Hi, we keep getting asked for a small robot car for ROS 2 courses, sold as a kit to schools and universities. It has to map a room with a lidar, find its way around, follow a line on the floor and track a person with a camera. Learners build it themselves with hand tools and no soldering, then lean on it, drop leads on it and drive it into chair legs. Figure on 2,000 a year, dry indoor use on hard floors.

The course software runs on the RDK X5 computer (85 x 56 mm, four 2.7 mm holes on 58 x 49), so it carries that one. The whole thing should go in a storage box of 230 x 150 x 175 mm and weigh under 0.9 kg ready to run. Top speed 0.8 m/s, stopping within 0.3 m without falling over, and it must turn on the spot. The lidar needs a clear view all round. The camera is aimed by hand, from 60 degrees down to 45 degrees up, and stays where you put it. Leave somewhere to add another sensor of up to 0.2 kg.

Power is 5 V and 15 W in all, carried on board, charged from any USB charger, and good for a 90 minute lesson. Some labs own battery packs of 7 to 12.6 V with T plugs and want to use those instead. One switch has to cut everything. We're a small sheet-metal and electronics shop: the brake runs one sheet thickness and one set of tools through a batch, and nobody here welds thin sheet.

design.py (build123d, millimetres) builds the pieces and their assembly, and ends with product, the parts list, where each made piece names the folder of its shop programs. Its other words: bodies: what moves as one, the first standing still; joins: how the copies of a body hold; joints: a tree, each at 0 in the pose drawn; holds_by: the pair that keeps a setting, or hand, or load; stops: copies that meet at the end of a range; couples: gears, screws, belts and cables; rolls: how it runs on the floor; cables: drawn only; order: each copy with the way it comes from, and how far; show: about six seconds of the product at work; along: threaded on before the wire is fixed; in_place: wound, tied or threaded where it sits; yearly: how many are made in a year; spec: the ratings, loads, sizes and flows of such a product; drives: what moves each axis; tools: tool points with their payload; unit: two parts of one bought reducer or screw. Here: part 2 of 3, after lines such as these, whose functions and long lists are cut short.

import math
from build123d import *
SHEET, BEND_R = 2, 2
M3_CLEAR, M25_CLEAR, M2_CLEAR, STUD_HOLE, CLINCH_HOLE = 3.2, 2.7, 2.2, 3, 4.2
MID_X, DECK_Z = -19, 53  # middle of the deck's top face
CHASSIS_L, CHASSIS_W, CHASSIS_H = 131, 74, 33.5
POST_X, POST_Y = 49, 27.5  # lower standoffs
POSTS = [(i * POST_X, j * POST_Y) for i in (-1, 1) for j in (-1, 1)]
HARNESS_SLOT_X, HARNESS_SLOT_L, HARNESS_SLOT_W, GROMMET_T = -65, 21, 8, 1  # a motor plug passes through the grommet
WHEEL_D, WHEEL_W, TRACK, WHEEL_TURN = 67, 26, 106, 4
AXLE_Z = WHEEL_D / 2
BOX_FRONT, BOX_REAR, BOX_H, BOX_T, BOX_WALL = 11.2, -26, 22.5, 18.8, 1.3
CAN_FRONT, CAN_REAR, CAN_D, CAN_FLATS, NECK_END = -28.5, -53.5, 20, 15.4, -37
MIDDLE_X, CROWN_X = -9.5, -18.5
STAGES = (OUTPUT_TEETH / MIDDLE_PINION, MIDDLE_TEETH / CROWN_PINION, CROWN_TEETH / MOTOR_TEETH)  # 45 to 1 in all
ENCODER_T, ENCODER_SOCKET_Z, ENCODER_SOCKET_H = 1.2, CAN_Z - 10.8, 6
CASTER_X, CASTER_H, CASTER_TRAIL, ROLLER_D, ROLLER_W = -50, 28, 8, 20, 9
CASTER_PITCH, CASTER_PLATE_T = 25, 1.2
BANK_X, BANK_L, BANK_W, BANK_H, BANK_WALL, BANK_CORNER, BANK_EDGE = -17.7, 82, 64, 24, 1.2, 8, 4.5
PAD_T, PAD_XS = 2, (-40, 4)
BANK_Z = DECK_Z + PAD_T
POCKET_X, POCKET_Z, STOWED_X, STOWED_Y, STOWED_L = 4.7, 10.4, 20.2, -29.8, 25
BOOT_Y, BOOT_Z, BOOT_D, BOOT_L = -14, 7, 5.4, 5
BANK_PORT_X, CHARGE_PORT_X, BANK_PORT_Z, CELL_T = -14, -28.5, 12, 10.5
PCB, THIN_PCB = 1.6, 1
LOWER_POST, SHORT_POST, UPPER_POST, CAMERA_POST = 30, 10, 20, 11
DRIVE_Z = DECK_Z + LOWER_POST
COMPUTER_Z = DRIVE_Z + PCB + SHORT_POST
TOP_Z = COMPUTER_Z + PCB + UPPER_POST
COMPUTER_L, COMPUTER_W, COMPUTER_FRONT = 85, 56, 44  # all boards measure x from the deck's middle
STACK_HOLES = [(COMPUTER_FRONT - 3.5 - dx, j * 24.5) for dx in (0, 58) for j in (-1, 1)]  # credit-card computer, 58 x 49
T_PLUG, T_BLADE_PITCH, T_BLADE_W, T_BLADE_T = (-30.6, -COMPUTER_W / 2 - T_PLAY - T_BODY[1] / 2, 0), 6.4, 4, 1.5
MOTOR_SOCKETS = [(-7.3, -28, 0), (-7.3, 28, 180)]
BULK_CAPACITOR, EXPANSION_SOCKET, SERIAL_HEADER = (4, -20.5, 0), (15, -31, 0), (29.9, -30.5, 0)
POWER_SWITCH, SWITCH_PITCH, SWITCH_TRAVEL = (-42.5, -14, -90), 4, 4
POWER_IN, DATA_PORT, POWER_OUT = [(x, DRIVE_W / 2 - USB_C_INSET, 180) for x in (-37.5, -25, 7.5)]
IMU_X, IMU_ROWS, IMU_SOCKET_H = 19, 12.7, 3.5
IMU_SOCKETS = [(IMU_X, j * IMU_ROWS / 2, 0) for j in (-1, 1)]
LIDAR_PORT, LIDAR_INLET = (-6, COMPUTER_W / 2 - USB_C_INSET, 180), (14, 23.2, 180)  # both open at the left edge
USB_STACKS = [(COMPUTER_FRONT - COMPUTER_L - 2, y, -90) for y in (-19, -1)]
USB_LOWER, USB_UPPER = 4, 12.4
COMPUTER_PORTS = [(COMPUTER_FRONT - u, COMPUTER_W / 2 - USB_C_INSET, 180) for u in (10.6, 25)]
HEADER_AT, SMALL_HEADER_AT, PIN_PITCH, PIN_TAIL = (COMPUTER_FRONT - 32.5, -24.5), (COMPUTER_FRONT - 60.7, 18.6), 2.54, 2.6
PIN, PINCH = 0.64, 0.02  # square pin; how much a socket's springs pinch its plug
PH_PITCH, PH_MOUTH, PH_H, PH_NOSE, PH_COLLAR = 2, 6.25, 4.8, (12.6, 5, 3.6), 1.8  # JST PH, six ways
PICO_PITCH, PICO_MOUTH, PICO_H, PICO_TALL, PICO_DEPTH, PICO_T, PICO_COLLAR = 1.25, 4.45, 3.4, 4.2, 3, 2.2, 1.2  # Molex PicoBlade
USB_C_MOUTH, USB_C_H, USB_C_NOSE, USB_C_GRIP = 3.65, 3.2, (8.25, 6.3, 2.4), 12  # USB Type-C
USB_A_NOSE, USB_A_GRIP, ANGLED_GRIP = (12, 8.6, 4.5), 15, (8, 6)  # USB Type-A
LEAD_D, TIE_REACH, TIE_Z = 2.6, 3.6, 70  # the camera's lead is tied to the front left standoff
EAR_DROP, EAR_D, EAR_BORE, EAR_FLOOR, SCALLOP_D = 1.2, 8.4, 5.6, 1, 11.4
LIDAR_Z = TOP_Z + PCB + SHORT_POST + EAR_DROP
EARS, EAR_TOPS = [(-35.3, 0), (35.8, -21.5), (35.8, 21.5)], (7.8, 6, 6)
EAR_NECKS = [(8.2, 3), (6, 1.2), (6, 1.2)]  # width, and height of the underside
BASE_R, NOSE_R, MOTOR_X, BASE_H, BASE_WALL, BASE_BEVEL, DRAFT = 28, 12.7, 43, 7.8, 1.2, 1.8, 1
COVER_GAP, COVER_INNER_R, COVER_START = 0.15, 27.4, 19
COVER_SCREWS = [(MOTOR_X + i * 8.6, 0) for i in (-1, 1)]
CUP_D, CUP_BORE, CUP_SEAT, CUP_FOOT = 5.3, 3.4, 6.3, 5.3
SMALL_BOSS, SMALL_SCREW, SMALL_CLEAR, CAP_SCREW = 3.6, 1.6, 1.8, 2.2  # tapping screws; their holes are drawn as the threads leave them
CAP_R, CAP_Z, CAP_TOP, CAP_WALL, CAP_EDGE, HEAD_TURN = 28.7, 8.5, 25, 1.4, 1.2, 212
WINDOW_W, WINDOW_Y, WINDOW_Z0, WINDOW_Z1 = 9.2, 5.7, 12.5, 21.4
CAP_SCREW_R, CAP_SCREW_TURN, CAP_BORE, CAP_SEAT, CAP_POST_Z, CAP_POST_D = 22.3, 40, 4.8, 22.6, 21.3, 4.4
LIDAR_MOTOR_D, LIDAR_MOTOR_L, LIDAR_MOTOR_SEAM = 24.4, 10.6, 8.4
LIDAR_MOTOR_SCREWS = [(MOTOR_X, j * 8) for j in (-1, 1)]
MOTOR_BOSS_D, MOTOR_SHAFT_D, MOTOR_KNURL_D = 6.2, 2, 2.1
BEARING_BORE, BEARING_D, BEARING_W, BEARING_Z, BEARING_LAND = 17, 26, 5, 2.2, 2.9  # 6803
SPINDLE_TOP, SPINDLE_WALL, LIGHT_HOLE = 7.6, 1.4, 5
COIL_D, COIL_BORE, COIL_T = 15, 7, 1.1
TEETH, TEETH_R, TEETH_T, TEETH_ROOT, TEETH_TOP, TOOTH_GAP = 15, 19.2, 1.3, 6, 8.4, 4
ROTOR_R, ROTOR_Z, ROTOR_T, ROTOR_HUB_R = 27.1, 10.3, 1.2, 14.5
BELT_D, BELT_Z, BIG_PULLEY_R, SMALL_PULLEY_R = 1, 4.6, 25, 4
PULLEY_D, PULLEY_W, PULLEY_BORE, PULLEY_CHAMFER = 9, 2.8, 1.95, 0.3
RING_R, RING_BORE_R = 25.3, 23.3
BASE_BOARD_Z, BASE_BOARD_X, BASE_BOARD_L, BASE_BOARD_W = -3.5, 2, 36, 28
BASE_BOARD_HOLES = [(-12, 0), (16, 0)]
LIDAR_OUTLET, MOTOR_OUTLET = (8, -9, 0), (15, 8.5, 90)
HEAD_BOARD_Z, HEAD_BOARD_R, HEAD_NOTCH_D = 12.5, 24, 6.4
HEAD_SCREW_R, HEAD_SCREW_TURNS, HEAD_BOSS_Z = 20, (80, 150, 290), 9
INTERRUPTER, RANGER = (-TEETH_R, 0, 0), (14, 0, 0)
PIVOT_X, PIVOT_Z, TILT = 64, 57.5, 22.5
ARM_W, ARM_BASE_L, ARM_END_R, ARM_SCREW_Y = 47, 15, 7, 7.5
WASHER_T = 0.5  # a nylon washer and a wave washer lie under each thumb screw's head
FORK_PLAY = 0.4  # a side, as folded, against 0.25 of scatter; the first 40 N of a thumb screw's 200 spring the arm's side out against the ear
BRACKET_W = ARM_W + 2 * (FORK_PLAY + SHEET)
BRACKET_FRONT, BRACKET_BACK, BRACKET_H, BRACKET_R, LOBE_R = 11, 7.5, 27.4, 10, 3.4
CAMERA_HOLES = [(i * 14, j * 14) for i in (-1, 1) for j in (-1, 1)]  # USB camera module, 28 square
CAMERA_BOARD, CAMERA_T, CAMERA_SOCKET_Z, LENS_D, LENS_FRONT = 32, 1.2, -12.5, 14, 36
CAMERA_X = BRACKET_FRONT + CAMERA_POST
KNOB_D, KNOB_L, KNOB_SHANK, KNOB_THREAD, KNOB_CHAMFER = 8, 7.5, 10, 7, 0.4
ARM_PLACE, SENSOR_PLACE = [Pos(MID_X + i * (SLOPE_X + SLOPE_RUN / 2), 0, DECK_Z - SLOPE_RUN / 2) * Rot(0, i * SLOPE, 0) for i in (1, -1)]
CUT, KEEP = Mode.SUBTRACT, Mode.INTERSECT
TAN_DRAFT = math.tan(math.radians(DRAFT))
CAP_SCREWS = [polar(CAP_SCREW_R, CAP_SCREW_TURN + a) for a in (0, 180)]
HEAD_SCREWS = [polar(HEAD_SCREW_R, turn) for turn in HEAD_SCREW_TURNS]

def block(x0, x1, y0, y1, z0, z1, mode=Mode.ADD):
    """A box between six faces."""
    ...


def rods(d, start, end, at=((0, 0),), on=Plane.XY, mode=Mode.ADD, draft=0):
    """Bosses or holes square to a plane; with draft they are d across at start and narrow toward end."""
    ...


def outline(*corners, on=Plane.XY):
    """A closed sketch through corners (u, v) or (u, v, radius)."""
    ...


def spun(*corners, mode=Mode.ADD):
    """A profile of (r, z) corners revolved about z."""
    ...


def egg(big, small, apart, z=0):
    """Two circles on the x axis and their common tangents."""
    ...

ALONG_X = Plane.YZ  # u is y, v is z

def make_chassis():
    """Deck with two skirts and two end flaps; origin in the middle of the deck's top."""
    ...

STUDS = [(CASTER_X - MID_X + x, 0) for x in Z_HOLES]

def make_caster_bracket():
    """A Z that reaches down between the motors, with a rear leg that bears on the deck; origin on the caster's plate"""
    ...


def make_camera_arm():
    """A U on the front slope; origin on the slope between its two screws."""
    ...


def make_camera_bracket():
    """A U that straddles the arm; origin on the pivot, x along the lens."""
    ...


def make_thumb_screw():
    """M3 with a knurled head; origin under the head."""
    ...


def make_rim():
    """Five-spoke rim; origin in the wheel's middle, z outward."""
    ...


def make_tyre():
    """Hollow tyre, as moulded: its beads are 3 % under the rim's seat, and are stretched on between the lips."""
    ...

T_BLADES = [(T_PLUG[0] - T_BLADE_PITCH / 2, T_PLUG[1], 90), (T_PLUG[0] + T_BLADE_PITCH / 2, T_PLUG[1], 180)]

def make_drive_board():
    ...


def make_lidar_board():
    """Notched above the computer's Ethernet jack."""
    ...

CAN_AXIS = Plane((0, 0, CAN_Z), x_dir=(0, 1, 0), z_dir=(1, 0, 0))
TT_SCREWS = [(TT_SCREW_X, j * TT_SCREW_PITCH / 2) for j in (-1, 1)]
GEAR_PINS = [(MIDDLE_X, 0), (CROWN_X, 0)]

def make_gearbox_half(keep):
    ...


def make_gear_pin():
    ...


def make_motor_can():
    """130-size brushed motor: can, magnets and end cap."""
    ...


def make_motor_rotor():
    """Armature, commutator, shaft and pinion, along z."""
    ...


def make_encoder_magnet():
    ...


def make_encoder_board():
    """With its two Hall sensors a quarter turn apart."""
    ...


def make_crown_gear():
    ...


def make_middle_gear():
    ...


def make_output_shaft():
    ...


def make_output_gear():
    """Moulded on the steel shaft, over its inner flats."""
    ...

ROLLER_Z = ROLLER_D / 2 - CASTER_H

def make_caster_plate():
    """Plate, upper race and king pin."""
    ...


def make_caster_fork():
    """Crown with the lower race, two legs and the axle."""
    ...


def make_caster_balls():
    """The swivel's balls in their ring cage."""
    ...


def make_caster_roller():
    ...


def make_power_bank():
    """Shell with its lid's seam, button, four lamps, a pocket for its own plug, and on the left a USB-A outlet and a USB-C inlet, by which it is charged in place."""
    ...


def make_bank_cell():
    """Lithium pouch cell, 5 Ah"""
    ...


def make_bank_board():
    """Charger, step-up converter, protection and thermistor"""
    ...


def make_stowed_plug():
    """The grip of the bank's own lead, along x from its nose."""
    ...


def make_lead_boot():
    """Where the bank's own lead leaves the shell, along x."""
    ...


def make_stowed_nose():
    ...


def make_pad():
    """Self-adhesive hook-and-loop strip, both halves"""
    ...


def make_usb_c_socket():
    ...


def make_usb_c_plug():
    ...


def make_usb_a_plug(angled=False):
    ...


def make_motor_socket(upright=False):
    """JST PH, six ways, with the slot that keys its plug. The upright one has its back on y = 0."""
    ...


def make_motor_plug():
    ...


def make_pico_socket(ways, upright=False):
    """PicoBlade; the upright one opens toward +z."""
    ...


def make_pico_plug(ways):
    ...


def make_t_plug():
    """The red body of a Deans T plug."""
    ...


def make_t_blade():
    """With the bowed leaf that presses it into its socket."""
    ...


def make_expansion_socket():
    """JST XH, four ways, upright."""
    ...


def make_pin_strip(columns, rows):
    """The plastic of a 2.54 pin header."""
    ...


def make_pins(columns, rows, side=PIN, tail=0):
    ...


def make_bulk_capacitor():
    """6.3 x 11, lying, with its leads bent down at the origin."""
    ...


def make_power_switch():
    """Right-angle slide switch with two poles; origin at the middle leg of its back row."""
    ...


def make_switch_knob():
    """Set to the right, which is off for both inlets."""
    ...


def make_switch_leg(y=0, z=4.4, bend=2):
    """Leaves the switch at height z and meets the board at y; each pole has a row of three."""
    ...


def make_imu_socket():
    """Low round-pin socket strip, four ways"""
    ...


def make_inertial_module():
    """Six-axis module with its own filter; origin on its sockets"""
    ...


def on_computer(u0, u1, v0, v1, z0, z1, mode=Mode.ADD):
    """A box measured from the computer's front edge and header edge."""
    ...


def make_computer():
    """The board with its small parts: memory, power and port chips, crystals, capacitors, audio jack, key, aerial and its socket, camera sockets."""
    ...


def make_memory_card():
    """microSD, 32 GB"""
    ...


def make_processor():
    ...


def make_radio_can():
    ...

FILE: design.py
def spring_tongues(on, at, length):
    """V-shaped slits that free a shell's spring tongues, which point toward -v."""
    slit = outline((-1.6, length), (-0.8, 0), (0.8, 0), (1.6, length), (1.1, length), (0.45, 0.6), (-0.45, 0.6), (-1.1, length))
    with BuildSketch(on) as slits:
        with Locations(*at):
            add(slit)
    return slits.sketch


def make_usb_stack():
    """Two USB-A ports; origin under the middle of their mouths."""
    w, deep, h = USB_A_NOSE[0] - PINCH, *USB_A_NOSE[1:]
    with BuildPart() as stack:
        block(-7.25, 7.25, 0, 17.2, 0, 16.2)
        fillet(stack.edges().filter_by(Axis.Y).group_by(Axis.Z)[-1], 0.8)
        for z in (USB_LOWER, USB_UPPER):
            block(-w / 2, w / 2, 0, deep, z - h / 2, z + h / 2, CUT)
            for dz in (-1.1, 1.1):  # slits of the side springs
                for x in (-7.25, 7.25):
                    block(x - 0.4, x + 0.4, 2.5, 8, z + dz - 0.25, z + dz + 0.25, CUT)
        for z in (7.5, 11.5):
            for x in (-7.25, 7.25):
                block(x - 0.4, x + 0.4, 14, 16, z, z + 1.6, CUT)
        extrude(spring_tongues(Plane.XY.offset(16.2), [(-3.6, 1.2), (0, 1.2), (3.6, 1.2)], 5.4), -0.4, mode=CUT)
        rods(1.4, 16.2, 15.9, [(-2, 11.6), (2, 11.6)], mode=CUT)
    return stack.part


def make_ethernet_jack():
    with BuildPart() as jack:
        on_computer(66, 87, 37.8, 53.8, 0, 13.5)
        on_computer(74, 87, 39.9, 51.7, 3.6, 10.6, CUT)
        on_computer(74, 87, 42.8, 48.8, 1.2, 3.6, CUT)
        for v in (37.8, 53.8):  # seams of the folded shield
            on_computer(69.5, 69.8, v - 0.2, v + 0.2, 0, 11.5, CUT)
            on_computer(69.5, 87, v - 0.2, v + 0.2, 11.2, 11.5, CUT)
    return jack.part


def make_hdmi_socket():
    with BuildPart() as socket:
        on_computer(-1.5, 9.5, 7.2, 22.2, 0, 6)
        chamfer(socket.edges().filter_by(Axis.X).group_by(Axis.Z)[0], 1.8)
        on_computer(-1.5, 7, 8.2, 21.2, 1.8, 5.4, CUT)
        top = Plane(seat(COMPUTER_FRONT, 14.7 - COMPUTER_W / 2, -90, 6))
        extrude(spring_tongues(top, [(-4.6, -3.8), (4.6, -3.8)], 4.2), -0.4, mode=CUT)
        rods(1.2, 0, -0.3, [(-4.2, -5.7), (4.2, -5.7)], top, CUT)
    return socket.part


def make_debug_socket():
    """Micro-USB."""
    with BuildPart() as socket:
        on_computer(35, 42.6, 51, 56.6, 0, 2.6)
        on_computer(35.4, 42.2, 52.5, 56.6, 0.4, 2.2, CUT)
    return socket.part


def make_small_socket():
    """The computer's two-way sockets for fan and clock cell."""
    with BuildPart() as socket:
        block(-2.1, 2.1, -1.5, 1.5, 0, 4.4)
        block(-1.5, 1.5, -0.9, 0.9, 1.4, 4.4, CUT)
    return socket.part


# ================================================================ Bought: camera module, x along the lens from the tilt axis
HOLDER_X = CAMERA_X + CAMERA_T
RING_X, LENS_X = HOLDER_X + 4, HOLDER_X + 8


def make_camera_board():
    with BuildPart() as board:
        block(CAMERA_X, HOLDER_X, -CAMERA_BOARD / 2, CAMERA_BOARD / 2, -CAMERA_BOARD / 2, CAMERA_BOARD / 2)
        fillet(board.edges().filter_by(Axis.X), 1.5)
        rods(M2_CLEAR, CAMERA_X, HOLDER_X, CAMERA_HOLES, ALONG_X, CUT)
        block(HOLDER_X, HOLDER_X + 0.8, -3, 3, -3, 3)  # image sensor
        block(CAMERA_X - 0.9, CAMERA_X, -3, 3, 2, 8)
        with BuildSketch(ALONG_X.offset(HOLDER_X)):
            with GridLocations(23, 3.4, 2, 6):
                Rectangle(2.4, 1.4)
        extrude(amount=0.9)
    return board.part


def make_lens_holder():
    """Square foot with two screw lugs, and a ribbed barrel for the M12 x 0.5 lens."""
    with BuildPart() as holder:
        with BuildSketch(ALONG_X.offset(HOLDER_X)):
            Rectangle(15, 15)
            SlotOverall(22, 4, rotation=90)
        extrude(amount=RING_X - HOLDER_X)
        with BuildSketch(ALONG_X.offset(RING_X)):
            Circle(6.7)
            with PolarLocations(6.7, 24):
                Rectangle(0.8, 0.9)
        extrude(amount=LENS_X - RING_X - 0.4)
        rods(12, HOLDER_X, LENS_X, on=ALONG_X, mode=CUT)
    return holder.part


def make_lens():
    with BuildPart() as lens:
        rods(LENS_D, LENS_X, LENS_FRONT, on=ALONG_X)
        fillet(lens.edges().group_by(Axis.X)[-1], 0.7)
        rods(12, HOLDER_X + 3, LENS_X, on=ALONG_X)
        rods(11.4, LENS_FRONT, LENS_FRONT - 1.2, on=ALONG_X, mode=CUT, draft=45)
        rods(7, LENS_FRONT, HOLDER_X, on=ALONG_X, mode=CUT)
    return lens.part


def make_glass(d, thickness):
    with BuildPart() as glass:
        rods(d, 0, -thickness, on=ALONG_X)
        fillet(glass.edges().group_by(Axis.X)[-1], 0.4)
    return glass.part


# ================================================================ Bought: the lidar, which comes assembled and calibrated; its inside is that of such units
def make_lidar_base():
    """A tray for belt and rotor, with three ears, the bearing's spindle and the encoder's teeth."""
    spindle = BEARING_BORE / 2
    lean = math.degrees(math.acos((BASE_R - NOSE_R) / MOTOR_X))
    down = (0, 0, -1)
    with BuildPart() as base:
        extrude(egg(BASE_R, NOSE_R, MOTOR_X, BASE_H), BASE_H, dir=down, taper=DRAFT)
        fillet(base.edges().group_by(Axis.Z)[0], BASE_WALL - 0.2)
        revolve(outline((BASE_R - BASE_BEVEL, 0), (BASE_R, 0), (BASE_R, BASE_BEVEL), on=Plane.XZ.rotated((0, 0, lean))), Axis.Z, 360 - 2 * lean, mode=CUT)
        rods(SCALLOP_D, min(EAR_TOPS), BASE_H, EARS[1:], mode=CUT)
        for ear, top, (neck, underside), turn in zip(EARS, EAR_TOPS, EAR_NECKS, (180, -lean, lean)):
            rods(EAR_D, top, -EAR_DROP, [ear], draft=DRAFT)
            with BuildSketch(Plane.XY.offset(top)):
                with Locations(Pos(ear) * Rot(0, 0, turn) * Pos(-EAR_D / 2, 0)):
                    Rectangle(EAR_D, neck)
            extrude(amount=top - underside, dir=down, taper=DRAFT)
        extrude(egg(BASE_R - BASE_WALL, NOSE_R - BASE_WALL, MOTOR_X, BASE_H), BASE_H - BASE_WALL, dir=down, taper=DRAFT, mode=CUT)
        rods(EAR_BORE, BASE_H, EAR_FLOOR, EARS, mode=CUT, draft=DRAFT)
        rods(M25_CLEAR, EAR_FLOOR, -EAR_DROP, EARS, mode=CUT)
        # Spindle with a shoulder under the bearing's inner ring; light and coil leads pass through it
        spun((0, BASE_WALL), (spindle + 1.1, BASE_WALL), (spindle + 1, BEARING_Z), (spindle, BEARING_Z), (spindle, BEARING_Z + BEARING_LAND), (spindle - 0.06, SPINDLE_TOP - 0.5), (spindle - 0.4, SPINDLE_TOP), (0, SPINDLE_TOP))
        rods(BEARING_BORE - 2 * SPINDLE_WALL, 0, SPINDLE_TOP - BASE_WALL, mode=CUT, draft=DRAFT)
        rods(LIGHT_HOLE, 0, SPINDLE_TOP, mode=CUT)
        # Encoder teeth; one wider gap marks zero
        slim = TEETH_T / 2 - (TEETH_TOP - BASE_WALL) * TAN_DRAFT
        spun((TEETH_R - TEETH_T / 2, BASE_WALL), (TEETH_R + TEETH_T / 2, BASE_WALL), (TEETH_R + slim, TEETH_TOP), (TEETH_R - slim, TEETH_TOP))
        with BuildSketch(Plane.XY.offset(TEETH_ROOT)):
            with PolarLocations(TEETH_R, TEETH):
                Rectangle(3 * TEETH_T, TOOTH_GAP)
            with Locations((TEETH_R, TOOTH_GAP / 2)):
                Rectangle(3 * TEETH_T, TOOTH_GAP)
        extrude(amount=TEETH_TOP - TEETH_ROOT, taper=-DRAFT, mode=CUT)
        # Pilot and screw holes of the motor, posts of the cover, bosses of the board
        rods(MOTOR_BOSS_D + 0.1, 0, BASE_WALL, [(MOTOR_X, 0)], mode=CUT)
        rods(SMALL_CLEAR, 0, BASE_WALL, LIDAR_MOTOR_SCREWS, mode=CUT)
        rods(SMALL_BOSS + 0.2, BASE_WALL, CUP_FOOT, COVER_SCREWS, draft=DRAFT)
        with BuildSketch(Plane.XY.offset(BASE_WALL)):
            with Locations((MOTOR_X + NOSE_R - 2, 0)):
                Rectangle(2.4, SMALL_BOSS - 0.6)
        extrude(amount=CUP_FOOT - BASE_WALL, taper=DRAFT)
        rods(SMALL_SCREW, CUP_FOOT, BASE_WALL, COVER_SCREWS, mode=CUT)
        rods(SMALL_BOSS + 0.2, 0, BASE_BOARD_Z + THIN_PCB, BASE_BOARD_HOLES, draft=DRAFT)
        rods(SMALL_SCREW, BASE_BOARD_Z, BASE_WALL, BASE_BOARD_HOLES, mode=CUT)
    return base.part


def make_belt_cover():
    """Lies flush in the base's lobe, on two cups that sink its screws."""
    inset, under = BASE_WALL + COVER_GAP, BASE_H - BASE_WALL
    with BuildPart() as cover:
        extrude(egg(BASE_R - inset, NOSE_R - inset, MOTOR_X, under), BASE_WALL)
        rods(2 * COVER_INNER_R, 0, BASE_H, mode=CUT)
        block(-BASE_R, COVER_START, -BASE_R, BASE_R, 0, BASE_H, CUT)
        rods(CUP_D, under, CUP_FOOT, COVER_SCREWS, draft=DRAFT)
        rods(CUP_BORE, BASE_H, CUP_SEAT, COVER_SCREWS, mode=CUT, draft=DRAFT)
        rods(SMALL_CLEAR, CUP_FOOT, CUP_SEAT, COVER_SCREWS, mode=CUT)
        with BuildSketch(Plane.XY.offset(BASE_H)):  # two rings over the pulley
            with Locations((MOTOR_X, 0)):
                for r, mode in ((6.4, Mode.ADD), (5.8, CUT), (3, Mode.ADD), (2.3, CUT)):
                    Circle(r, mode=mode)
        extrude(amount=-0.25, mode=CUT)
    return cover.part


def make_lidar_rotor():
    """Disc with the bearing's hub and the belt's ring below, and posts for board and cap above"""
    seat, top, foot, shoulder = BEARING_D / 2, ROTOR_Z + ROTOR_T, BELT_Z - PULLEY_W / 2, BEARING_Z + BEARING_W
    with BuildPart() as rotor:
        spun((LIGHT_HOLE / 2, ROTOR_Z), (seat - 1, ROTOR_Z), (seat - 0.9, shoulder), (seat, shoulder), (seat, shoulder - BEARING_LAND), (seat + 0.06, BEARING_Z + 0.5), (seat + 0.4, BEARING_Z), (ROTOR_HUB_R, BEARING_Z),
             (ROTOR_HUB_R + (ROTOR_Z - BEARING_Z) * TAN_DRAFT, ROTOR_Z, 0.4), (RING_BORE_R, ROTOR_Z, 0.4), (RING_BORE_R + (ROTOR_Z - foot) * TAN_DRAFT, foot), (RING_R, foot), (RING_R, ROTOR_Z),
             (ROTOR_R, ROTOR_Z), (ROTOR_R, top - 0.3), (ROTOR_R - 0.3, top), (LIGHT_HOLE / 2, top))
        revolve(belt_groove(BIG_PULLEY_R, BELT_Z), Axis.Z, mode=CUT)
        rods(CAP_POST_D, top, CAP_POST_Z, CAP_SCREWS, draft=DRAFT / 2 + 0.1)
        rods(CAP_SCREW, CAP_POST_Z, top + 2, CAP_SCREWS, mode=CUT)
        rods(SMALL_BOSS, top, HEAD_BOARD_Z, HEAD_SCREWS, draft=DRAFT)
        rods(SMALL_BOSS, ROTOR_Z, HEAD_BOSS_Z, HEAD_SCREWS, draft=DRAFT)
        rods(SMALL_SCREW, HEAD_BOSS_Z, HEAD_BOARD_Z, HEAD_SCREWS, mode=CUT)
        with BuildSketch(Plane.XY.offset(ROTOR_Z)):  # window for the slotted switch
            with Locations(INTERRUPTER[:2]):
                RectangleRounded(6.8, 5, 0.5)
        extrude(amount=ROTOR_T, mode=CUT)
    return rotor.part


def make_lidar_cap():
    """The head's cup, with the openings of laser and receiver toward +x."""
    lean, ceiling = (CAP_TOP - CAP_Z) * TAN_DRAFT, CAP_TOP - CAP_WALL
    with BuildPart() as cap:
        spun((0, CAP_TOP), (CAP_R - lean, CAP_TOP, CAP_EDGE), (CAP_R, CAP_Z), (CAP_R - CAP_WALL, CAP_Z), (CAP_R - CAP_WALL - lean, ceiling, 0.4), (0, ceiling))
        rods(CAP_BORE + 2.2, ceiling, CAP_POST_Z, CAP_SCREWS, draft=DRAFT)
        rods(CAP_BORE, CAP_TOP, CAP_SEAT, CAP_SCREWS, mode=CUT, draft=DRAFT)
        rods(CAP_SCREW + 0.2, CAP_POST_Z, CAP_SEAT, CAP_SCREWS, mode=CUT)
        half = WINDOW_W / 2
        window = outline((-half, WINDOW_Z1, 0.8), (-half, WINDOW_Z0, half - 0.3), (half, WINDOW_Z0, half - 0.3), (half, WINDOW_Z1, 0.8))
        with BuildSketch(ALONG_X.offset(CAP_R)):
            with Locations((-WINDOW_Y, 0), (WINDOW_Y, 0)):
                add(window)
        extrude(amount=-5, mode=CUT)
    return cap.part


def make_lidar_base_board():
    """Under the base: drives motor and coil, and receives the head's light"""
    with BuildPart() as board:
        with BuildSketch():
            with Locations((BASE_BOARD_X, 0)):
                RectangleRounded(BASE_BOARD_L, BASE_BOARD_W, 2)
        extrude(amount=THIN_PCB)
        rods(SMALL_CLEAR, 0, THIN_PCB, BASE_BOARD_HOLES, mode=CUT)
    return board.part


def make_lidar_head_board():
    """Turns with the head; notched round the cap's posts"""
    with BuildPart() as board:
        with BuildSketch():
            Circle(HEAD_BOARD_R)
            with PolarLocations(CAP_SCREW_R + 2, 2, CAP_SCREW_TURN):
                SlotCenterToCenter(4, HEAD_NOTCH_D, mode=CUT)
        extrude(amount=THIN_PCB)
        rods(SMALL_CLEAR, 0, THIN_PCB, HEAD_SCREWS, mode=CUT)
    return board.part


def make_motor_pulley():
    """Pressed on the lidar motor's knurled shaft, flush with its end; origin in the middle of the groove"""
    r, h, c = PULLEY_D / 2, PULLEY_W / 2, PULLEY_CHAMFER
    with BuildPart() as pulley:
        spun((PULLEY_BORE / 2, h), (PULLEY_BORE / 2, c - h), (PULLEY_BORE / 2 + c, -h), (r - c, -h), (r, c - h), (r, h - c), (r - c, h))
        revolve(belt_groove(SMALL_PULLEY_R, 0), Axis.Z, mode=CUT)
    return pulley.part


def belt_groove(pitch_r, z):
    with BuildSketch(Plane.XZ) as groove:
        with Locations((pitch_r + BELT_D, z)):
            SlotCenterToCenter(2 * BELT_D, BELT_D)
    return groove.sketch


def make_lidar_motor():
    """RF-300 flat can motor; origin on its mounting face."""
    with BuildPart() as motor:
        rods(LIDAR_MOTOR_D, 0, -LIDAR_MOTOR_L)
        fillet(motor.edges().filter_by(GeomType.CIRCLE), 0.5)
        r = LIDAR_MOTOR_D / 2
        spun((r, 0.15 - LIDAR_MOTOR_SEAM), (r - 0.15, -LIDAR_MOTOR_SEAM), (r, -0.15 - LIDAR_MOTOR_SEAM), mode=CUT)  # seam of the end cap
        rods(MOTOR_BOSS_D, 0, 1.7)
        rods(20, -3, 1.2 - LIDAR_MOTOR_L, mode=CUT)
        rods(MOTOR_SHAFT_D + 0.06, 1.7, 0.5 - LIDAR_MOTOR_L, mode=CUT)
        rods(1.6, 0, -2.6, [(x - MOTOR_X, y) for x, y in LIDAR_MOTOR_SCREWS], mode=CUT)
        block(-LIDAR_MOTOR_D / 2 - 0.5, -10.5, 2, 6, -9.4, -7.4)  # terminals
    return motor.part


def make_lidar_armature():
    """With a straight knurl for the pulley"""
    with BuildPart() as armature:
        rods(MOTOR_SHAFT_D, BELT_Z + PULLEY_W / 2, 0.5 - LIDAR_MOTOR_L)
        with BuildSketch(Plane.XY.offset(BELT_Z - PULLEY_W / 2 + PULLEY_CHAMFER)):
            with PolarLocations(MOTOR_KNURL_D / 2 - 0.1, 12):
                Rectangle(0.2, 0.15)
        extrude(amount=PULLEY_W - 2 * PULLEY_CHAMFER)
        rods(18, -3.2, 1.4 - LIDAR_MOTOR_L)
    return armature.part


def make_belt():
    """Round rubber belt as fitted, stretched from 173 to 188"""
    with BuildPart() as belt:
        path = egg(BIG_PULLEY_R, SMALL_PULLEY_R, MOTOR_X).wire()
        with BuildSketch(Plane(path @ 0, z_dir=path % 0)):
            Circle(BELT_D / 2)
        sweep(path=path)
    return belt.part


def make_ring(bore, outside, width):
    with BuildPart() as ring:
        rods(outside, 0, width)
        rods(bore, 0, width, mode=CUT)
    return ring.part


def make_interrupter():
    """Slotted optical switch, hanging from z = 0"""
    with BuildPart() as switch:
        block(-3, 3, -2.1, 2.1, 0, -6)
        block(-1.1, 1.1, -2.1, 2.1, -3, -6, CUT)
    return switch.part


RANGER_EYES, EYE_Z = [(6, WINDOW_Y), (4, -WINDOW_Y)], 3.7  # diameter and y of receiver and laser


def make_ranger():
    """Time-of-flight module: laser and receiver side by side, looking along x."""
    with BuildPart() as ranger:
        block(-8, 8, -9.4, 9.4, 0, 2 * EYE_Z)
        fillet(ranger.edges().filter_by(Axis.X).group_by(Axis.Z)[-1], 1.5)
        for d, y in RANGER_EYES:
            rods(d, 8, 5, [(y, EYE_Z)], ALONG_X, CUT)
    return ranger.part


# ================================================================ Bought: fasteners
def make_screw(d, length, head, high, key=0):
    """Pan head with a cross recess, or button head for a hexagon key; origin under the head."""
    with BuildPart() as screw:
        spun((0, -length), (d / 2 - 0.15, -length), (d / 2, 0.15 - length), (d / 2, 0), (head / 2, 0), (head / 2, high, high * 0.6), (0, high))
        with BuildSketch(Plane.XY.offset(high)):
            if key:
                RegularPolygon(key / 2, 6, major_radius=False)
            else:
                Rectangle(head / 2, d / 5)
                Rectangle(d / 5, head / 2)
        extrude(amount=-high / 2, mode=CUT)
    return screw.part


def make_nut():
    """M3 with a nylon insert."""
    with BuildPart() as nut:
        with BuildSketch():
            RegularPolygon(5.5 / 2, 6, major_radius=False)
        extrude(amount=2.4)
        spun((0, 2.4), (2.6, 2.4), (2.6, 4, 0.5), (0, 4))
        rods(3, 0, 4, mode=CUT)
    return nut.part


def make_clinch_nut():
    """M3; its shank is pressed into the sheet below z = 0."""
    with BuildPart() as nut:
        rods(6.3, 0, 1.5)
        rods(CLINCH_HOLE, 0, -0.9)
        rods(3, -0.9, 1.5, mode=CUT)
    return nut.part


def make_stud():
    """Flush clinch stud M3 x 10, from the sheet's far face, without the head that sinks into the sheet"""
    with BuildPart() as stud:
        spun((0, 0), (1.5, 0), (1.5, 9.65), (1.15, 10), (0, 10))
    return stud.part


def make_grommet():
    """Lines the deck's slot; origin on the deck's top"""
    with BuildPart() as grommet:
        for grow, z, high, mode in ((GROMMET_T, -SHEET - GROMMET_T, GROMMET_T, Mode.ADD), (0, -SHEET, SHEET, Mode.ADD), (GROMMET_T, 0, GROMMET_T, Mode.ADD), (-GROMMET_T, -SHEET - GROMMET_T, SHEET + 2 * GROMMET_T, CUT)):
            with BuildSketch(Plane.XY.offset(z)):
                SlotOverall(HARNESS_SLOT_L + 2 * grow, HARNESS_SLOT_W + 2 * grow, rotation=90)
            extrude(amount=high, mode=mode)
    return grommet.part


def make_tie():
    """Cable tie round a lower standoff and the camera's lead"""
    post, band = 4.5 / math.sqrt(3), 0.8
    with BuildPart() as tie:
        extrude(egg(post + band, LEAD_D / 2 + band, TIE_REACH), 1.25, both=True)
        block(-post - band - 2.4, -post, -1.8, 1.8, -2, 2)
        extrude(egg(post, LEAD_D / 2, TIE_REACH), 2, both=True, mode=CUT)
    return tie.part


TAPPED, STUD = 8, 6  # depth of a long standoff's threads, length of its stud


def make_standoff(d, flats, length, stud=False):
    """Hexagon brass standoff from z = 0 up."""
    with BuildPart() as standoff:
        with BuildSketch():
            RegularPolygon(flats / 2, 6, major_radius=False)
        extrude(amount=length)
        rods(d, length, length - TAPPED, mode=CUT)
        if stud:
            rods(d, 0, -STUD)
        else:
            rods(d, 0, TAPPED, mode=CUT)
    return standoff.part


# ================================================================ Places
def seat(x, y, turn=0, z=0):
    return Pos(x, y, z) * Rot(0, 0, turn)


FLIP = Rot(0, 180, 0)
DECK = Pos(MID_X, 0, DECK_Z)
DRIVE, COMPUTER, TOP = (Pos(MID_X, 0, z + PCB) for z in (DRIVE_Z, COMPUTER_Z, TOP_Z))  # top faces
UNDER = Pos(0, 0, -PCB) * FLIP
BANK = Pos(BANK_X, 0, BANK_Z)
CASTER = Pos(CASTER_X, 0, CASTER_H)
SIDES = (-1, 1)  # right, left
MOTORS = [Pos(0, side * (CHASSIS_W / 2 - SHEET), AXLE_Z) * Rot(-90 * side, 0, 0) for side in SIDES]
WHEELS = [Pos(0, side * TRACK / 2, AXLE_Z) * Rot(-90 * side, 0, 0) * Rot(0, 0, WHEEL_TURN) for side in SIDES]
ROTORS = [motor * CAN_AXIS.location * Rot(0, 0, WHEEL_TURN * math.prod(STAGES)) for motor in MOTORS]
ENCODER_SOCKETS = [motor * Pos(CAN_REAR - ENCODER_T, 0, ENCODER_SOCKET_Z - PH_H / 2) * Rot(0, 0, -90) for motor in MOTORS]
LIDAR = Pos(MID_X, 0, LIDAR_Z)
HEAD = LIDAR * Rot(0, 0, HEAD_TURN)
HEAD_BOARD = HEAD * Pos(0, 0, HEAD_BOARD_Z)
EYES = [HEAD_BOARD * Pos(RANGER[0] + 7.8, y, THIN_PCB + EYE_Z) for _, y in RANGER_EYES]
BASE_BOARD = LIDAR * Pos(0, 0, BASE_BOARD_Z)
OUTLETS = [BASE_BOARD * seat(*at) * FLIP for at in (LIDAR_OUTLET, MOTOR_OUTLET)]
CAMERA = Pos(PIVOT_X, 0, PIVOT_Z) * Rot(0, -TILT, 0)
CAMERA_SOCKET = CAMERA * Pos(CAMERA_X, 0, CAMERA_SOCKET_Z) * Rot(0, -90, 0) * Rot(0, 0, 90)
CAMERA_POSTS = [CAMERA * Pos(BRACKET_FRONT, y, z) * Rot(0, 90, 0) for y, z in CAMERA_HOLES]
PIVOTS = [Pos(PIVOT_X, side * BRACKET_W / 2, PIVOT_Z) * Rot(-90 * side, 0, 0) for side in SIDES]  # on the bracket's ears, z outward
ARM_SCREWS = [ARM_PLACE * Pos(0, side * ARM_SCREW_Y, SHEET) for side in SIDES]
GEARMOTOR_SCREWS = [motor * Pos(x, y, SHEET) for motor in MOTORS for x, y in TT_SCREWS]
CASTER_SCREWS = [CASTER * Pos(side * CASTER_PITCH / 2, 0, SHEET) for side in SIDES]
DECK_STUDS = [DECK * Pos(at) for at in STUDS]
TIE = Pos(MID_X + POST_X, POST_Y, TIE_Z) * Rot(0, 0, -90)

UPRIGHT = Pos(0, 0, PICO_TALL) * Rot(-90, 0, 0)
USB_C_SOCKETS = [*[DRIVE * seat(*at) for at in (POWER_IN, POWER_OUT, DATA_PORT)], TOP * seat(*LIDAR_PORT)]
USB_C_PLUGS = [socket * Pos(0, -USB_C_MOUTH, USB_C_H / 2) for socket in USB_C_SOCKETS + [COMPUTER * seat(*at) for at in COMPUTER_PORTS]]
USB_A_PLUGS = [COMPUTER * seat(*USB_STACKS[0], USB_UPPER), BANK * seat(BANK_PORT_X, BANK_W / 2, 180, BANK_PORT_Z)]
ANGLED_PLUG = COMPUTER * seat(*USB_STACKS[1], USB_LOWER)
MOTOR_PLUGS = [*[DRIVE * seat(*at) * Pos(0, -PH_MOUTH, PH_H / 2) for at in MOTOR_SOCKETS], *[socket * Pos(0, -ENCODER_SOCKET_H, PH_H / 2) for socket in ENCODER_SOCKETS]]
PICO_PLUGS = [OUTLETS[0] * Pos(0, -PICO_MOUTH, PICO_H / 2), TOP * seat(*LIDAR_INLET) * Pos(0, -PICO_MOUTH, PICO_H / 2), CAMERA_SOCKET * UPRIGHT]
LIDAR_MOTOR_PLUG = OUTLETS[1] * Pos(0, -PICO_MOUTH, PICO_H / 2)

if __name__ == "__main__":
    rim, tyre, nut, pad, leg, low_leg, blade, pin = make_rim(), make_tyre(), make_nut(), make_pad(), make_switch_leg(), make_switch_leg(-3, 2.2, 1.2), make_t_blade(), make_gear_pin()
    outer_half, inner_half, can, rotor, magnet = make_gearbox_half(Keep.TOP), make_gearbox_half(Keep.BOTTOM), make_motor_can(), make_motor_rotor(), make_encoder_magnet()
    crown, middle, shaft, output_gear, encoder, encoder_socket = make_crown_gear(), make_middle_gear(), make_output_shaft(), make_output_gear(), make_encoder_board(), make_motor_socket(True)
    cell, stack, small_socket, imu_socket, motor_socket, motor_plug = make_bank_cell(), make_usb_stack(), make_small_socket(), make_imu_socket(), make_motor_socket(), make_motor_plug()
    c_socket, c_plug, a_plug, pico_plug, pico_socket = make_usb_c_socket(), make_usb_c_plug(), make_usb_a_plug(), make_pico_plug(4), make_pico_socket(4)
    lower_post, short_post, upper_post, camera_post = make_standoff(3, 4.5, LOWER_POST), make_standoff(2.5, 4, SHORT_POST), make_standoff(2.5, 4.5, UPPER_POST, True), make_standoff(2, 3, CAMERA_POST)
    m3x8, m3x10, m3x25, m25x6 = make_screw(3, 8, 5.6, 2.4), make_screw(3, 10, 5.6, 2.4), make_screw(3, 25, 5.7, 1.65, 2), make_screw(2.5, 6, 5, 2.1)
    m2x5, m16x3, small_tapper, tapper = make_screw(2, 5, 4, 1.6), make_screw(1.6, 3, 3.2, 1.3), make_screw(SMALL_SCREW, 4.5, 3, 1.3), make_screw(CAP_SCREW, 6.5, 4.2, 1.8)
    knob, washer, stud, clinch_nut, coil, header_pin = make_thumb_screw(), make_ring(3.2, 7, WASHER_T), make_stud(), make_clinch_nut(), make_ring(COIL_BORE, COIL_D, COIL_T), make_pins(1, 1)
    assembly = Compound(children=[
        DECK * make_chassis(),  # Chassis-1
        *[place * FLIP * stud for place in DECK_STUDS],  # Clinch stud
        Pos(HARNESS_SLOT_X, 0, DECK_Z) * make_grommet(),  # Grommet-1
        TIE * make_tie(),  # Cable tie-1
        *[wheel * rim for wheel in WHEELS],  # Rim
        *[wheel * tyre for wheel in WHEELS],  # Tyre
        *[motor * outer_half for motor in MOTORS],  # Gearbox outer half
        *[motor * inner_half for motor in MOTORS],  # Gearbox inner half
        *[motor * Pos(at) * pin for motor in MOTORS for at in GEAR_PINS],  # Gear pin
        *[motor * can for motor in MOTORS],  # Motor can
        *[place * rotor for place in ROTORS],  # Motor rotor
        *[place * magnet for place in ROTORS],  # Encoder magnet
        *[motor * encoder for motor in MOTORS],  # Encoder board
        *[place * encoder_socket for place in ENCODER_SOCKETS],  # Encoder socket
        *[motor * seat(CROWN_X, 0, WHEEL_TURN * STAGES[0] * STAGES[1]) * crown for motor in MOTORS],  # Crown gear
        *[motor * seat(MIDDLE_X, 0, -WHEEL_TURN * STAGES[0]) * middle for motor in MOTORS],  # Middle gear
        *[motor * seat(0, 0, WHEEL_TURN) * shaft for motor in MOTORS],  # Output shaft
        *[motor * seat(0, 0, WHEEL_TURN) * output_gear for motor in MOTORS],  # Output gear
        CASTER * make_caster_bracket(),  # Caster bracket-1
        CASTER * make_caster_plate(),  # Caster plate-1
        CASTER * make_caster_balls(),  # Caster balls-1
        CASTER * make_caster_fork(),  # Caster fork-1
        CASTER * Pos(-CASTER_TRAIL, 0, ROLLER_Z) * Rot(90, 0, 0) * make_caster_roller(),  # Caster wheel-1
        *[Pos(x, 0, DECK_Z) * pad for x in PAD_XS],  # Hook-and-loop pad
        BANK * make_power_bank(),  # Power bank-1
        *[BANK * Pos(0, 0, z) * cell for z in (BANK_WALL, BANK_H - BANK_WALL - CELL_T)],  # Power bank cell
        BANK * make_bank_board(),  # Power bank board-1
        BANK * Pos(STOWED_X, STOWED_Y, POCKET_Z) * make_stowed_plug(),  # Stowed plug-1
        BANK * Pos(STOWED_X, STOWED_Y, POCKET_Z) * make_stowed_nose(),  # Stowed plug nose-1

        BANK * Pos(BANK_L / 2, BOOT_Y, BOOT_Z) * make_lead_boot(),  # Lead boot-1
        *[DECK * Pos(at) * lower_post for at in POSTS],  # Lower standoff
        DRIVE * Pos(0, 0, -PCB) * make_drive_board(),  # Drive board-1
        DRIVE * seat(*T_PLUG) * make_t_plug(),  # T plug-1
        *[DRIVE * seat(*at) * blade for at in T_BLADES],  # T plug blade
        *[DRIVE * seat(*at) * motor_socket for at in MOTOR_SOCKETS],  # Motor socket
        DRIVE * seat(*BULK_CAPACITOR) * make_bulk_capacitor(),  # Bulk capacitor-1
        DRIVE * seat(*EXPANSION_SOCKET) * make_expansion_socket(),  # Expansion socket-1
        DRIVE * seat(*SERIAL_HEADER) * make_pin_strip(3, 1),  # Serial header-1
        *[DRIVE * seat(*SERIAL_HEADER) * Pos(k * PIN_PITCH, 0) * header_pin for k in (-1, 0, 1)],  # Serial pin
        DRIVE * seat(*POWER_SWITCH) * make_power_switch(),  # Power switch-1
        DRIVE * seat(*POWER_SWITCH) * make_switch_knob(),  # Switch knob-1
        *[DRIVE * seat(*POWER_SWITCH) * Pos(k * SWITCH_PITCH, 0) * leg for k in (-1, 0, 1)],  # Switch leg
        *[DRIVE * seat(*POWER_SWITCH) * Pos(k * SWITCH_PITCH, 0) * low_leg for k in (-1, 0, 1)],  # Switch low leg
        *[place * c_socket for place in USB_C_SOCKETS],  # USB-C socket
        *[DRIVE * seat(*at) * imu_socket for at in IMU_SOCKETS],  # Module socket
        DRIVE * Pos(IMU_X, 0, IMU_SOCKET_H) * make_inertial_module(),  # Inertial module-1
        *[place * short_post for place in [*[DRIVE * Pos(at) for at in STACK_HOLES], *[TOP * Pos(at) for at in EARS]]],  # Short standoff
        COMPUTER * make_computer(),  # Computer-1
        COMPUTER * make_processor(),  # Processor-1
        COMPUTER * make_radio_can(),  # Radio module-1
        COMPUTER * make_memory_card(),  # Memory card-1
        COMPUTER * Pos(HEADER_AT) * make_pin_strip(20, 2),  # Computer header-1
        COMPUTER * Pos(HEADER_AT) * make_pins(20, 2, tail=PIN_TAIL),  # Computer pins-1
        COMPUTER * Pos(SMALL_HEADER_AT) * make_pins(2, 2),  # Computer small pins-1
        *[COMPUTER * seat(*at) * stack for at in USB_STACKS],  # USB stack
        COMPUTER * make_ethernet_jack(),  # Ethernet jack-1
        COMPUTER * make_hdmi_socket(),  # HDMI socket-1
        COMPUTER * make_debug_socket(),  # Debug socket-1
        *[COMPUTER * seat(*at) * c_socket for at in COMPUTER_PORTS],  # Computer USB-C port
        *[COMPUTER * Pos(COMPUTER_FRONT - u, y) * small_socket for u, y in ((67.2, -26), (17.8, 23))],  # Computer small socket
        *[COMPUTER * Pos(at) * upper_post for at in STACK_HOLES],  # Upper standoff
        TOP * Pos(0, 0, -PCB) * make_lidar_board(),  # Lidar board-1
        TOP * seat(*LIDAR_INLET) * pico_socket,  # Lidar inlet-1
        LIDAR * make_lidar_base(),  # Lidar base-1
        LIDAR * make_belt_cover(),  # Belt cover-1
        LIDAR * Pos(MOTOR_X, 0) * make_lidar_motor(),  # Lidar motor-1
        LIDAR * Pos(MOTOR_X, 0) * make_lidar_armature(),  # Lidar motor rotor-1
        LIDAR * Pos(MOTOR_X, 0, BELT_Z) * make_motor_pulley(),  # Motor pulley-1
        LIDAR * Pos(0, 0, BELT_Z) * make_belt(),  # Belt-1
        LIDAR * Pos(0, 0, BEARING_Z) * make_ring(BEARING_BORE, 19.9, BEARING_W),  # Bearing inner ring-1
        LIDAR * Pos(0, 0, BEARING_Z) * make_ring(20, BEARING_D, BEARING_W),  # Bearing outer ring-1
        *[LIDAR * Pos(0, 0, z) * coil for z in (SPINDLE_TOP, ROTOR_Z - COIL_T)],  # Power coil
        BASE_BOARD * make_lidar_base_board(),  # Lidar base board-1
        OUTLETS[0] * pico_socket,  # Lidar outlet-1
        OUTLETS[1] * make_pico_socket(2),  # Lidar motor socket-1
        HEAD * make_lidar_rotor(),  # Lidar rotor-1
        HEAD_BOARD * make_lidar_head_board(),  # Lidar head board-1
        HEAD_BOARD * seat(*INTERRUPTER) * make_interrupter(),  # Encoder fork-1
        HEAD_BOARD * seat(*RANGER, THIN_PCB) * make_ranger(),  # Ranging module-1
        EYES[0] * make_glass(RANGER_EYES[0][0], 2.8),  # Receiver lens-1
        EYES[1] * make_glass(RANGER_EYES[1][0], 2.8),  # Laser lens-1
        HEAD * make_lidar_cap(),  # Lidar cap-1
        ARM_PLACE * make_camera_arm(),  # Camera arm-1
        *[pivot * Pos(0, 0, -2 * SHEET - FORK_PLAY) * FLIP * clinch_nut for pivot in PIVOTS],  # Clinch nut
        *[pivot * washer for pivot in PIVOTS],  # Friction washer
        *[pivot * Pos(0, 0, WASHER_T) * washer for pivot in PIVOTS],  # Wave washer
        *[pivot * Pos(0, 0, 2 * WASHER_T) * knob for pivot in PIVOTS],  # Thumb screw
        CAMERA * make_camera_bracket(),  # Camera bracket-1
        *[place * camera_post for place in CAMERA_POSTS],  # Camera standoff
        CAMERA * make_camera_board(),  # Camera board-1
        CAMERA * make_lens_holder(),  # Lens holder-1
        CAMERA * make_lens(),  # Lens barrel-1
        CAMERA * Pos(LENS_FRONT - 0.8, 0, 0) * make_glass(7, 3),  # Camera lens-1
        CAMERA_SOCKET * make_pico_socket(4, True),  # Camera socket-1
        *[place * c_plug for place in USB_C_PLUGS],  # USB-C plug
        *[place * a_plug for place in USB_A_PLUGS],  # USB-A plug
        ANGLED_PLUG * make_usb_a_plug(True),  # Angled USB-A plug-1
        *[place * motor_plug for place in MOTOR_PLUGS],  # Motor plug
        *[place * pico_plug for place in PICO_PLUGS],  # Four-way plug
        LIDAR_MOTOR_PLUG * make_pico_plug(2),  # Two-way plug-1
        *[place * m3x8 for place in [*CASTER_SCREWS, *[DECK * Pos(*at, -SHEET) * FLIP for at in POSTS], *[DRIVE * Pos(at) for at in POSTS]]],  # Screw M3x8
        *[place * m3x10 for place in ARM_SCREWS],  # Screw M3x10
        *[place * m3x25 for place in GEARMOTOR_SCREWS],  # Button screw M3x25
        *[place * Pos(0, 0, -grip) * FLIP * nut for places, grip in ((GEARMOTOR_SCREWS, SHEET + BOX_T), (CASTER_SCREWS, SHEET + CASTER_PLATE_T), (DECK_STUDS + ARM_SCREWS, 2 * SHEET)) for place in places],  # Lock nut M3
        *[place * m25x6 for place in [*[DRIVE * Pos(at) * UNDER for at in STACK_HOLES], *[TOP * Pos(at) for at in STACK_HOLES], *[TOP * Pos(at) * UNDER for at in EARS], *[LIDAR * Pos(*at, EAR_FLOOR) for at in EARS]]],  # Screw M2.5x6
        *[place * end * m2x5 for end in (Pos(0, 0, -SHEET) * FLIP, Pos(0, 0, CAMERA_POST + CAMERA_T)) for place in CAMERA_POSTS],  # Screw M2x5
        *[LIDAR * Pos(*at, BASE_WALL) * m16x3 for at in LIDAR_MOTOR_SCREWS],  # Screw M1.6x3
        *[place * small_tapper for place in [*[BASE_BOARD * Pos(at) * FLIP for at in BASE_BOARD_HOLES], *[LIDAR * Pos(*at, CUP_SEAT) for at in COVER_SCREWS], *[HEAD_BOARD * Pos(*at, THIN_PCB) for at in HEAD_SCREWS]]],  # Tapping screw 1.6x4.5
        *[HEAD * Pos(*at, CAP_SEAT) * tapper for at in CAP_SCREWS],  # Tapping screw 2.2x6.5
    ])


# ================================================================ Product
def copies(name, first, last=None):
    return [f"{name}-{k}" for k in range(first, (last or first) + 1)]


def spot(place, x=0, y=0, z=0):
    return [round(v, 3) for v in (place * Pos(x, y, z)).position]


def way(place, x=0, y=0, z=0):
    return [round(v, 4) for v in (place * Pos(x, y, z)).position - place.position]


def made(folder, material, finish):
    return {"folder": folder, "material": material, "finish": finish}


def bought(name, finish, material, grams, **more):
    return {"bought": name, "finish": finish, "material": material, "grams": grams, **more}


def thread(d, pitch, start, end, male=False, at=(0, 0)):
    return {"male": male, "d": d, "pitch": pitch, "from": [*at, start], "to": [*at, end]}


def put(names, source=(0, 0, 1), travel=30):
    return {"put": [names] if isinstance(names, str) else names, "from": list(source), "travel": travel}


def plug_in(name, place):
    return put(name, way(place, y=-1), 12)


def end_of(plug, length, x=0):
    """Where a lead leaves its plug, and its heading."""
    return spot(plug, x, -length), way(plug, y=-1)


def cable(d, finish, start, points, end, bodies=()):
    """A lead from one end through points to the other; the last points may ride on other bodies."""
    places = [Vector(p) for p in (start[0], *points, end[0])]
    steps = [(b - a).normalized() for a, b in zip(places, places[1:])]
    headings = [Vector(start[1]), *[(a + b).normalized() for a, b in zip(steps, steps[1:])], -Vector(end[1])]
    on = ["frame"] * (len(places) - len(bodies)) + list(bodies)
    return {"d": d, "finish": finish, "through": [[body, [round(v, 2) for v in p], [round(v, 3) for v in h]] for body, p, h in zip(on, places, headings)]}


def motor_wire(k, n):
    """One of a motor harness's six wires: inside the rear standoff and down through the deck."""
    side, lane = SIDES[k], n - 2.5
    start, end = end_of(MOTOR_PLUGS[k], PH_COLLAR - 1.2, -side * lane * PH_PITCH), end_of(MOTOR_PLUGS[k + 2], PH_COLLAR - 1.2, side * lane * PH_PITCH)
    x, post = start[0][0], MID_X - POST_X
    row, pair = n // 2 - 1, n % 2 - 0.5
    points = [(x - 4.5, 39.4, 85), (-46 + lane * 0.5, 36.5 + pair * 1.2, 76.5 - row * 1.6), (post + 9, 34 + pair * 1.2, 68 - row * 2), (post + 4 - pair * 1.1, 29.8, 64 - row * 2), (post + 4.6 - pair * 1.2, 17, 62 - row * 1.4),
              (HARNESS_SLOT_X - pair * 1.3, 6 - row * 1.5, DECK_Z + 2.5), (HARNESS_SLOT_X - pair * 1.3, 6.2 - row * 1.5, DECK_Z - 4), (-69.5 - pair * 1.3, 10.5 - row * 1.2, 44.5), (-75 - pair * 1.3, 13.5, 38.5 - row), (-69, 14.8, end[0][2])]
    return cable(1.1, "black rubber", start, [(x, side * y, z) for x, y, z in points], end)


def lidar_wire(n, colour):
    """One of the lidar's four wires, about 80 long: down to its board, across it under the lidar, and round into the inlet at the left edge."""
    lane = (n - 1.5) * PICO_PITCH
    points = [(-9.5 + lane, -19 + lane * 0.3, 122.2), (-4, -20 + lane * 0.8, 119.6), (0.5 - lane * 0.8, -12, 119.2), (3 - lane * 0.8, 2, 119), (5.5 - lane * 0.8, 16, 119.2), (6.5 - lane, 29.5, 119.5), (0.8, 35.4 - lane, 119.5)]
    return cable(0.9, colour + " rubber", end_of(PICO_PLUGS[0], PICO_COLLAR, -lane), points, end_of(PICO_PLUGS[1], PICO_COLLAR, -lane))


GEARMOTOR = "TT gearbox motor 45:1, 5 V 1.1 A stalled, with Hall encoder and steel output shaft"
GEARMOTOR_PARTS = ["Gearbox outer half", "Gearbox inner half", "Motor can", "Motor rotor", "Encoder magnet", "Encoder board", "Encoder socket", "Crown gear", "Middle gear", "Output shaft", "Output gear"]
SWIVEL, POWER_BANK, RDK = "swivel caster with 20 mm nylon wheel", "USB power bank 10 Ah, 5 V 3 A, with protection and thermistor", "RDK X5 single-board computer 5 V 8 W"
WEBCAM, SCANNER = "USB camera module 720p, 32 x 32, 5 V 0.15 A", "360 degree time-of-flight lidar with its motor, 6 Hz, 3000 samples a second, serial, 5 V 0.3 A"
DEANS, SLIDER, SERIAL = "Deans T plug, male", "right-angle slide switch DPDT 5 A", "pin header 1 x 3, 2.54"
COMPUTER_PARTS = [*[n + "-1" for n in ("Computer", "Processor", "Radio module", "Computer header", "Computer pins", "Computer small pins", "Ethernet jack", "HDMI socket", "Debug socket")],
                  *copies("USB stack", 1, 2), *copies("Computer USB-C port", 1, 2), *copies("Computer small socket", 1, 2)]
CAMERA_PARTS = ["Camera board-1", "Lens holder-1", "Lens barrel-1", "Camera lens-1", "Camera socket-1"]
HEAD_PARTS = [*[n + "-1" for n in ("Lidar rotor", "Bearing outer ring", "Lidar head board", "Encoder fork", "Ranging module", "Receiver lens", "Laser lens", "Lidar cap")],
              "Power coil-2", *copies("Tapping screw 1.6x4.5", 5, 7), *copies("Tapping screw 2.2x6.5", 1, 2)]
LIDAR_PARTS = [*[n + "-1" for n in ("Lidar base", "Belt cover", "Lidar motor", "Lidar motor rotor", "Motor pulley", "Belt", "Bearing inner ring", "Power coil", "Lidar base board", "Lidar outlet", "Lidar motor socket", "Two-way plug")],
               *copies("Screw M1.6x3", 1, 2), *copies("Tapping screw 1.6x4.5", 1, 4), *HEAD_PARTS]
ON_DRIVE_BOARD = [*copies("Motor socket", 1, 2), "Bulk capacitor-1", "Expansion socket-1", *copies("USB-C socket", 1, 3), *copies("Module socket", 1, 2)]
HANDS = {1: "right", 2: "left"}
DOWN, BLACK, WHITE, STEEL = (0, 0, -1), "#1c1c1f plastic", "#f0eee6 plastic", "stainless steel"
WHEEL_SPEED = round(math.degrees(800 / AXLE_Z))  # degrees a second at 0.8 m/s

product = {
    "name": "OriginBot ROS lidar robot",
    "yearly": 2000,
    "pieces": {
        "Chassis": made("chassis", "aluminium 5052-H32", "#00a562 anodised aluminium"),
        "Caster bracket": made("caster_bracket", "aluminium 5052-H32", "#1d1e22 anodised aluminium"),
        "Camera arm": made("camera_arm", "aluminium 5052-H32", "#1d1e22 anodised aluminium"),
        "Camera bracket": made("camera_bracket", "aluminium 5052-H32", "#1d1e22 anodised aluminium"),
        "Thumb screw": {**made("thumb_screw", "free-cutting steel 11SMnPb30", "blackened steel"), "threads": [thread(3, 0.5, KNOB_THREAD - KNOB_SHANK, -KNOB_SHANK, True)]},
        "Rim": made("rim", "ABS", "#00a870 plastic"),
        "Tyre": made("tyre", "rubber NR", "black rubber"),
        "Drive board": made("drive_board", "FR4", "#18191c plastic"),
        "Lidar board": made("lidar_board", "FR4", "#18191c plastic"),
        "Gearbox outer half": bought(GEARMOTOR, "#f2c21a plastic", "ABS", 3.2),
        "Gearbox inner half": bought(GEARMOTOR, "#f2c21a plastic", "ABS", 3.1),
        "Gear pin": bought(GEARMOTOR, "steel", "steel", 0.25),
        "Motor can": bought(GEARMOTOR, "zinc steel", "steel", 12),
        "Motor rotor": bought(GEARMOTOR, "copper", "steel", 7),
        "Encoder magnet": bought(GEARMOTOR, "dark grey plastic", "ferrite", 1.3),
        "Encoder board": bought(GEARMOTOR, "green plastic", "FR4", 1.4),
        "Encoder socket": bought(GEARMOTOR, WHITE, "PA6", 0.5),
        "Crown gear": bought(GEARMOTOR, WHITE, "acetal (POM)", 0.3),
        "Middle gear": bought(GEARMOTOR, WHITE, "acetal (POM)", 0.5),
        "Output shaft": bought(GEARMOTOR, "steel", "steel", 3.5),
        "Output gear": bought(GEARMOTOR, WHITE, "acetal (POM)", 0.7),
        "Caster plate": bought(SWIVEL, "zinc steel", "steel", 9),
        "Caster balls": bought(SWIVEL, "steel", "steel", 0.5),
        "Caster fork": bought(SWIVEL, "zinc steel", "steel", 7.5),
        "Caster wheel": bought(SWIVEL, WHITE, "PA6", 3),
        "Hook-and-loop pad": bought("self-adhesive hook-and-loop strip 20 x 48", "black fabric", "fabric", 1),
        "Power bank": bought(POWER_BANK, "#e2d8cc plastic", "PC-ABS", 24),
        "Power bank cell": bought(POWER_BANK, "aluminium", "lithium polymer", 82),
        "Power bank board": bought(POWER_BANK, "blue plastic", "FR4", 6),
        "Stowed plug": bought(POWER_BANK, "#dcc5a8 plastic", "PVC", 2),
        "Lead boot": bought(POWER_BANK, "#dcc5a8 plastic", "PVC", 0.1),
        "Stowed plug nose": bought(POWER_BANK, "blackened steel", "steel", 0.5),
        "T plug": bought(DEANS, "#a8202e plastic", "PA6", 0.8),
        "T plug blade": bought(DEANS, "gold", "brass", 0.9),
        "Motor socket": bought("JST PH socket S6B-PH-K, 2 A", WHITE, "PA6", 0.6),
        "Bulk capacitor": bought("electrolytic capacitor 330 uF 10 V, 6.3 x 11", "#23283a plastic", "aluminium", 0.6),
        "Expansion socket": bought("JST XH socket B4B-XH-A", WHITE, "PA6", 0.5),
        "Serial header": bought(SERIAL, BLACK, "PA6", 0.1),
        "Serial pin": bought(SERIAL, STEEL, "brass", 0.04),
        "Power switch": bought(SLIDER, BLACK, "PA6", 1.5),
        "Switch knob": bought(SLIDER, BLACK, "PA6", 0.1),
        "Switch leg": bought(SLIDER, STEEL, "brass", 0.06),
        "Switch low leg": bought(SLIDER, STEEL, "brass", 0.03),
        "USB-C socket": bought("USB Type-C socket, 16 pins, 5 A", STEEL, "steel", 0.8),
        "Module socket": bought("round-pin socket strip 1 x 4, 2.54", BLACK, "PA6", 0.3),
        "Inertial module": bought("six-axis inertial module 3.3 V, 15 x 15", "blue plastic", "FR4", 1.5),
        "Computer": bought(RDK, "#1e1d1c plastic", "FR4", 26),
        "Processor": bought(RDK, "#5a5c62 plastic", "epoxy", 1),
        "Radio module": bought(RDK, STEEL, "steel", 0.8),
        "Memory card": bought("microSD card 32 GB", BLACK, "epoxy", 0.3),
        "Computer header": bought(RDK, "#ff8a1e plastic", "PA6", 0.8),
        "Computer pins": bought(RDK, "gold", "brass", 1.8),
        "Computer small pins": bought(RDK, "gold", "brass", 0.2),
        "USB stack": bought(RDK, STEEL, "steel", 6.5),
        "Ethernet jack": bought(RDK, STEEL, "steel", 7),
        "HDMI socket": bought(RDK, STEEL, "steel", 2),
        "Debug socket": bought(RDK, STEEL, "steel", 0.3),
        "Computer USB-C port": bought(RDK, STEEL, "steel", 0.8),
        "Computer small socket": bought(RDK, "#e8dfc8 plastic", "PA6", 0.1),
        "Lidar inlet": bought("PicoBlade socket 53048-0410, 1 A", WHITE, "PA6", 0.2),
        "Lidar base": bought(SCANNER, BLACK, "ABS", 8.4),
        "Belt cover": bought(SCANNER, BLACK, "ABS", 1),
        "Lidar rotor": bought(SCANNER, BLACK, "ABS", 6.6),
        "Lidar cap": bought(SCANNER, BLACK, "ABS", 7.5),
        "Lidar base board": bought(SCANNER, "green plastic", "FR4", 2),
        "Lidar head board": bought(SCANNER, "green plastic", "FR4", 3.4),
        "Lidar outlet": bought(SCANNER, WHITE, "PA6", 0.2),
        "Lidar motor socket": bought(SCANNER, WHITE, "PA6", 0.1),
        "Two-way plug": bought(SCANNER, WHITE, "PA6", 0.1),
        "Lidar motor": bought(SCANNER, "zinc steel", "steel", 15),
        "Lidar motor rotor": bought(SCANNER, "copper", "steel", 6),
        "Motor pulley": bought(SCANNER, WHITE, "acetal (POM)", 0.2),
        "Belt": bought(SCANNER, "black rubber", "rubber NBR", 0.2),
        "Bearing inner ring": bought(SCANNER, "steel", "steel", 3.3),
        "Bearing outer ring": bought(SCANNER, "steel", "steel", 8.5),
        "Power coil": bought(SCANNER, "copper", "copper", 0.9),
        "Encoder fork": bought(SCANNER, BLACK, "PC", 0.2),
        "Ranging module": bought(SCANNER, BLACK, "PC", 4),
        "Receiver lens": bought(SCANNER, "#20242c plastic", "acrylic", 0.1),
        "Laser lens": bought(SCANNER, "clear", "glass", 0.05),
        "Screw M1.6x3": bought(SCANNER, "zinc steel", "steel", 0.1),
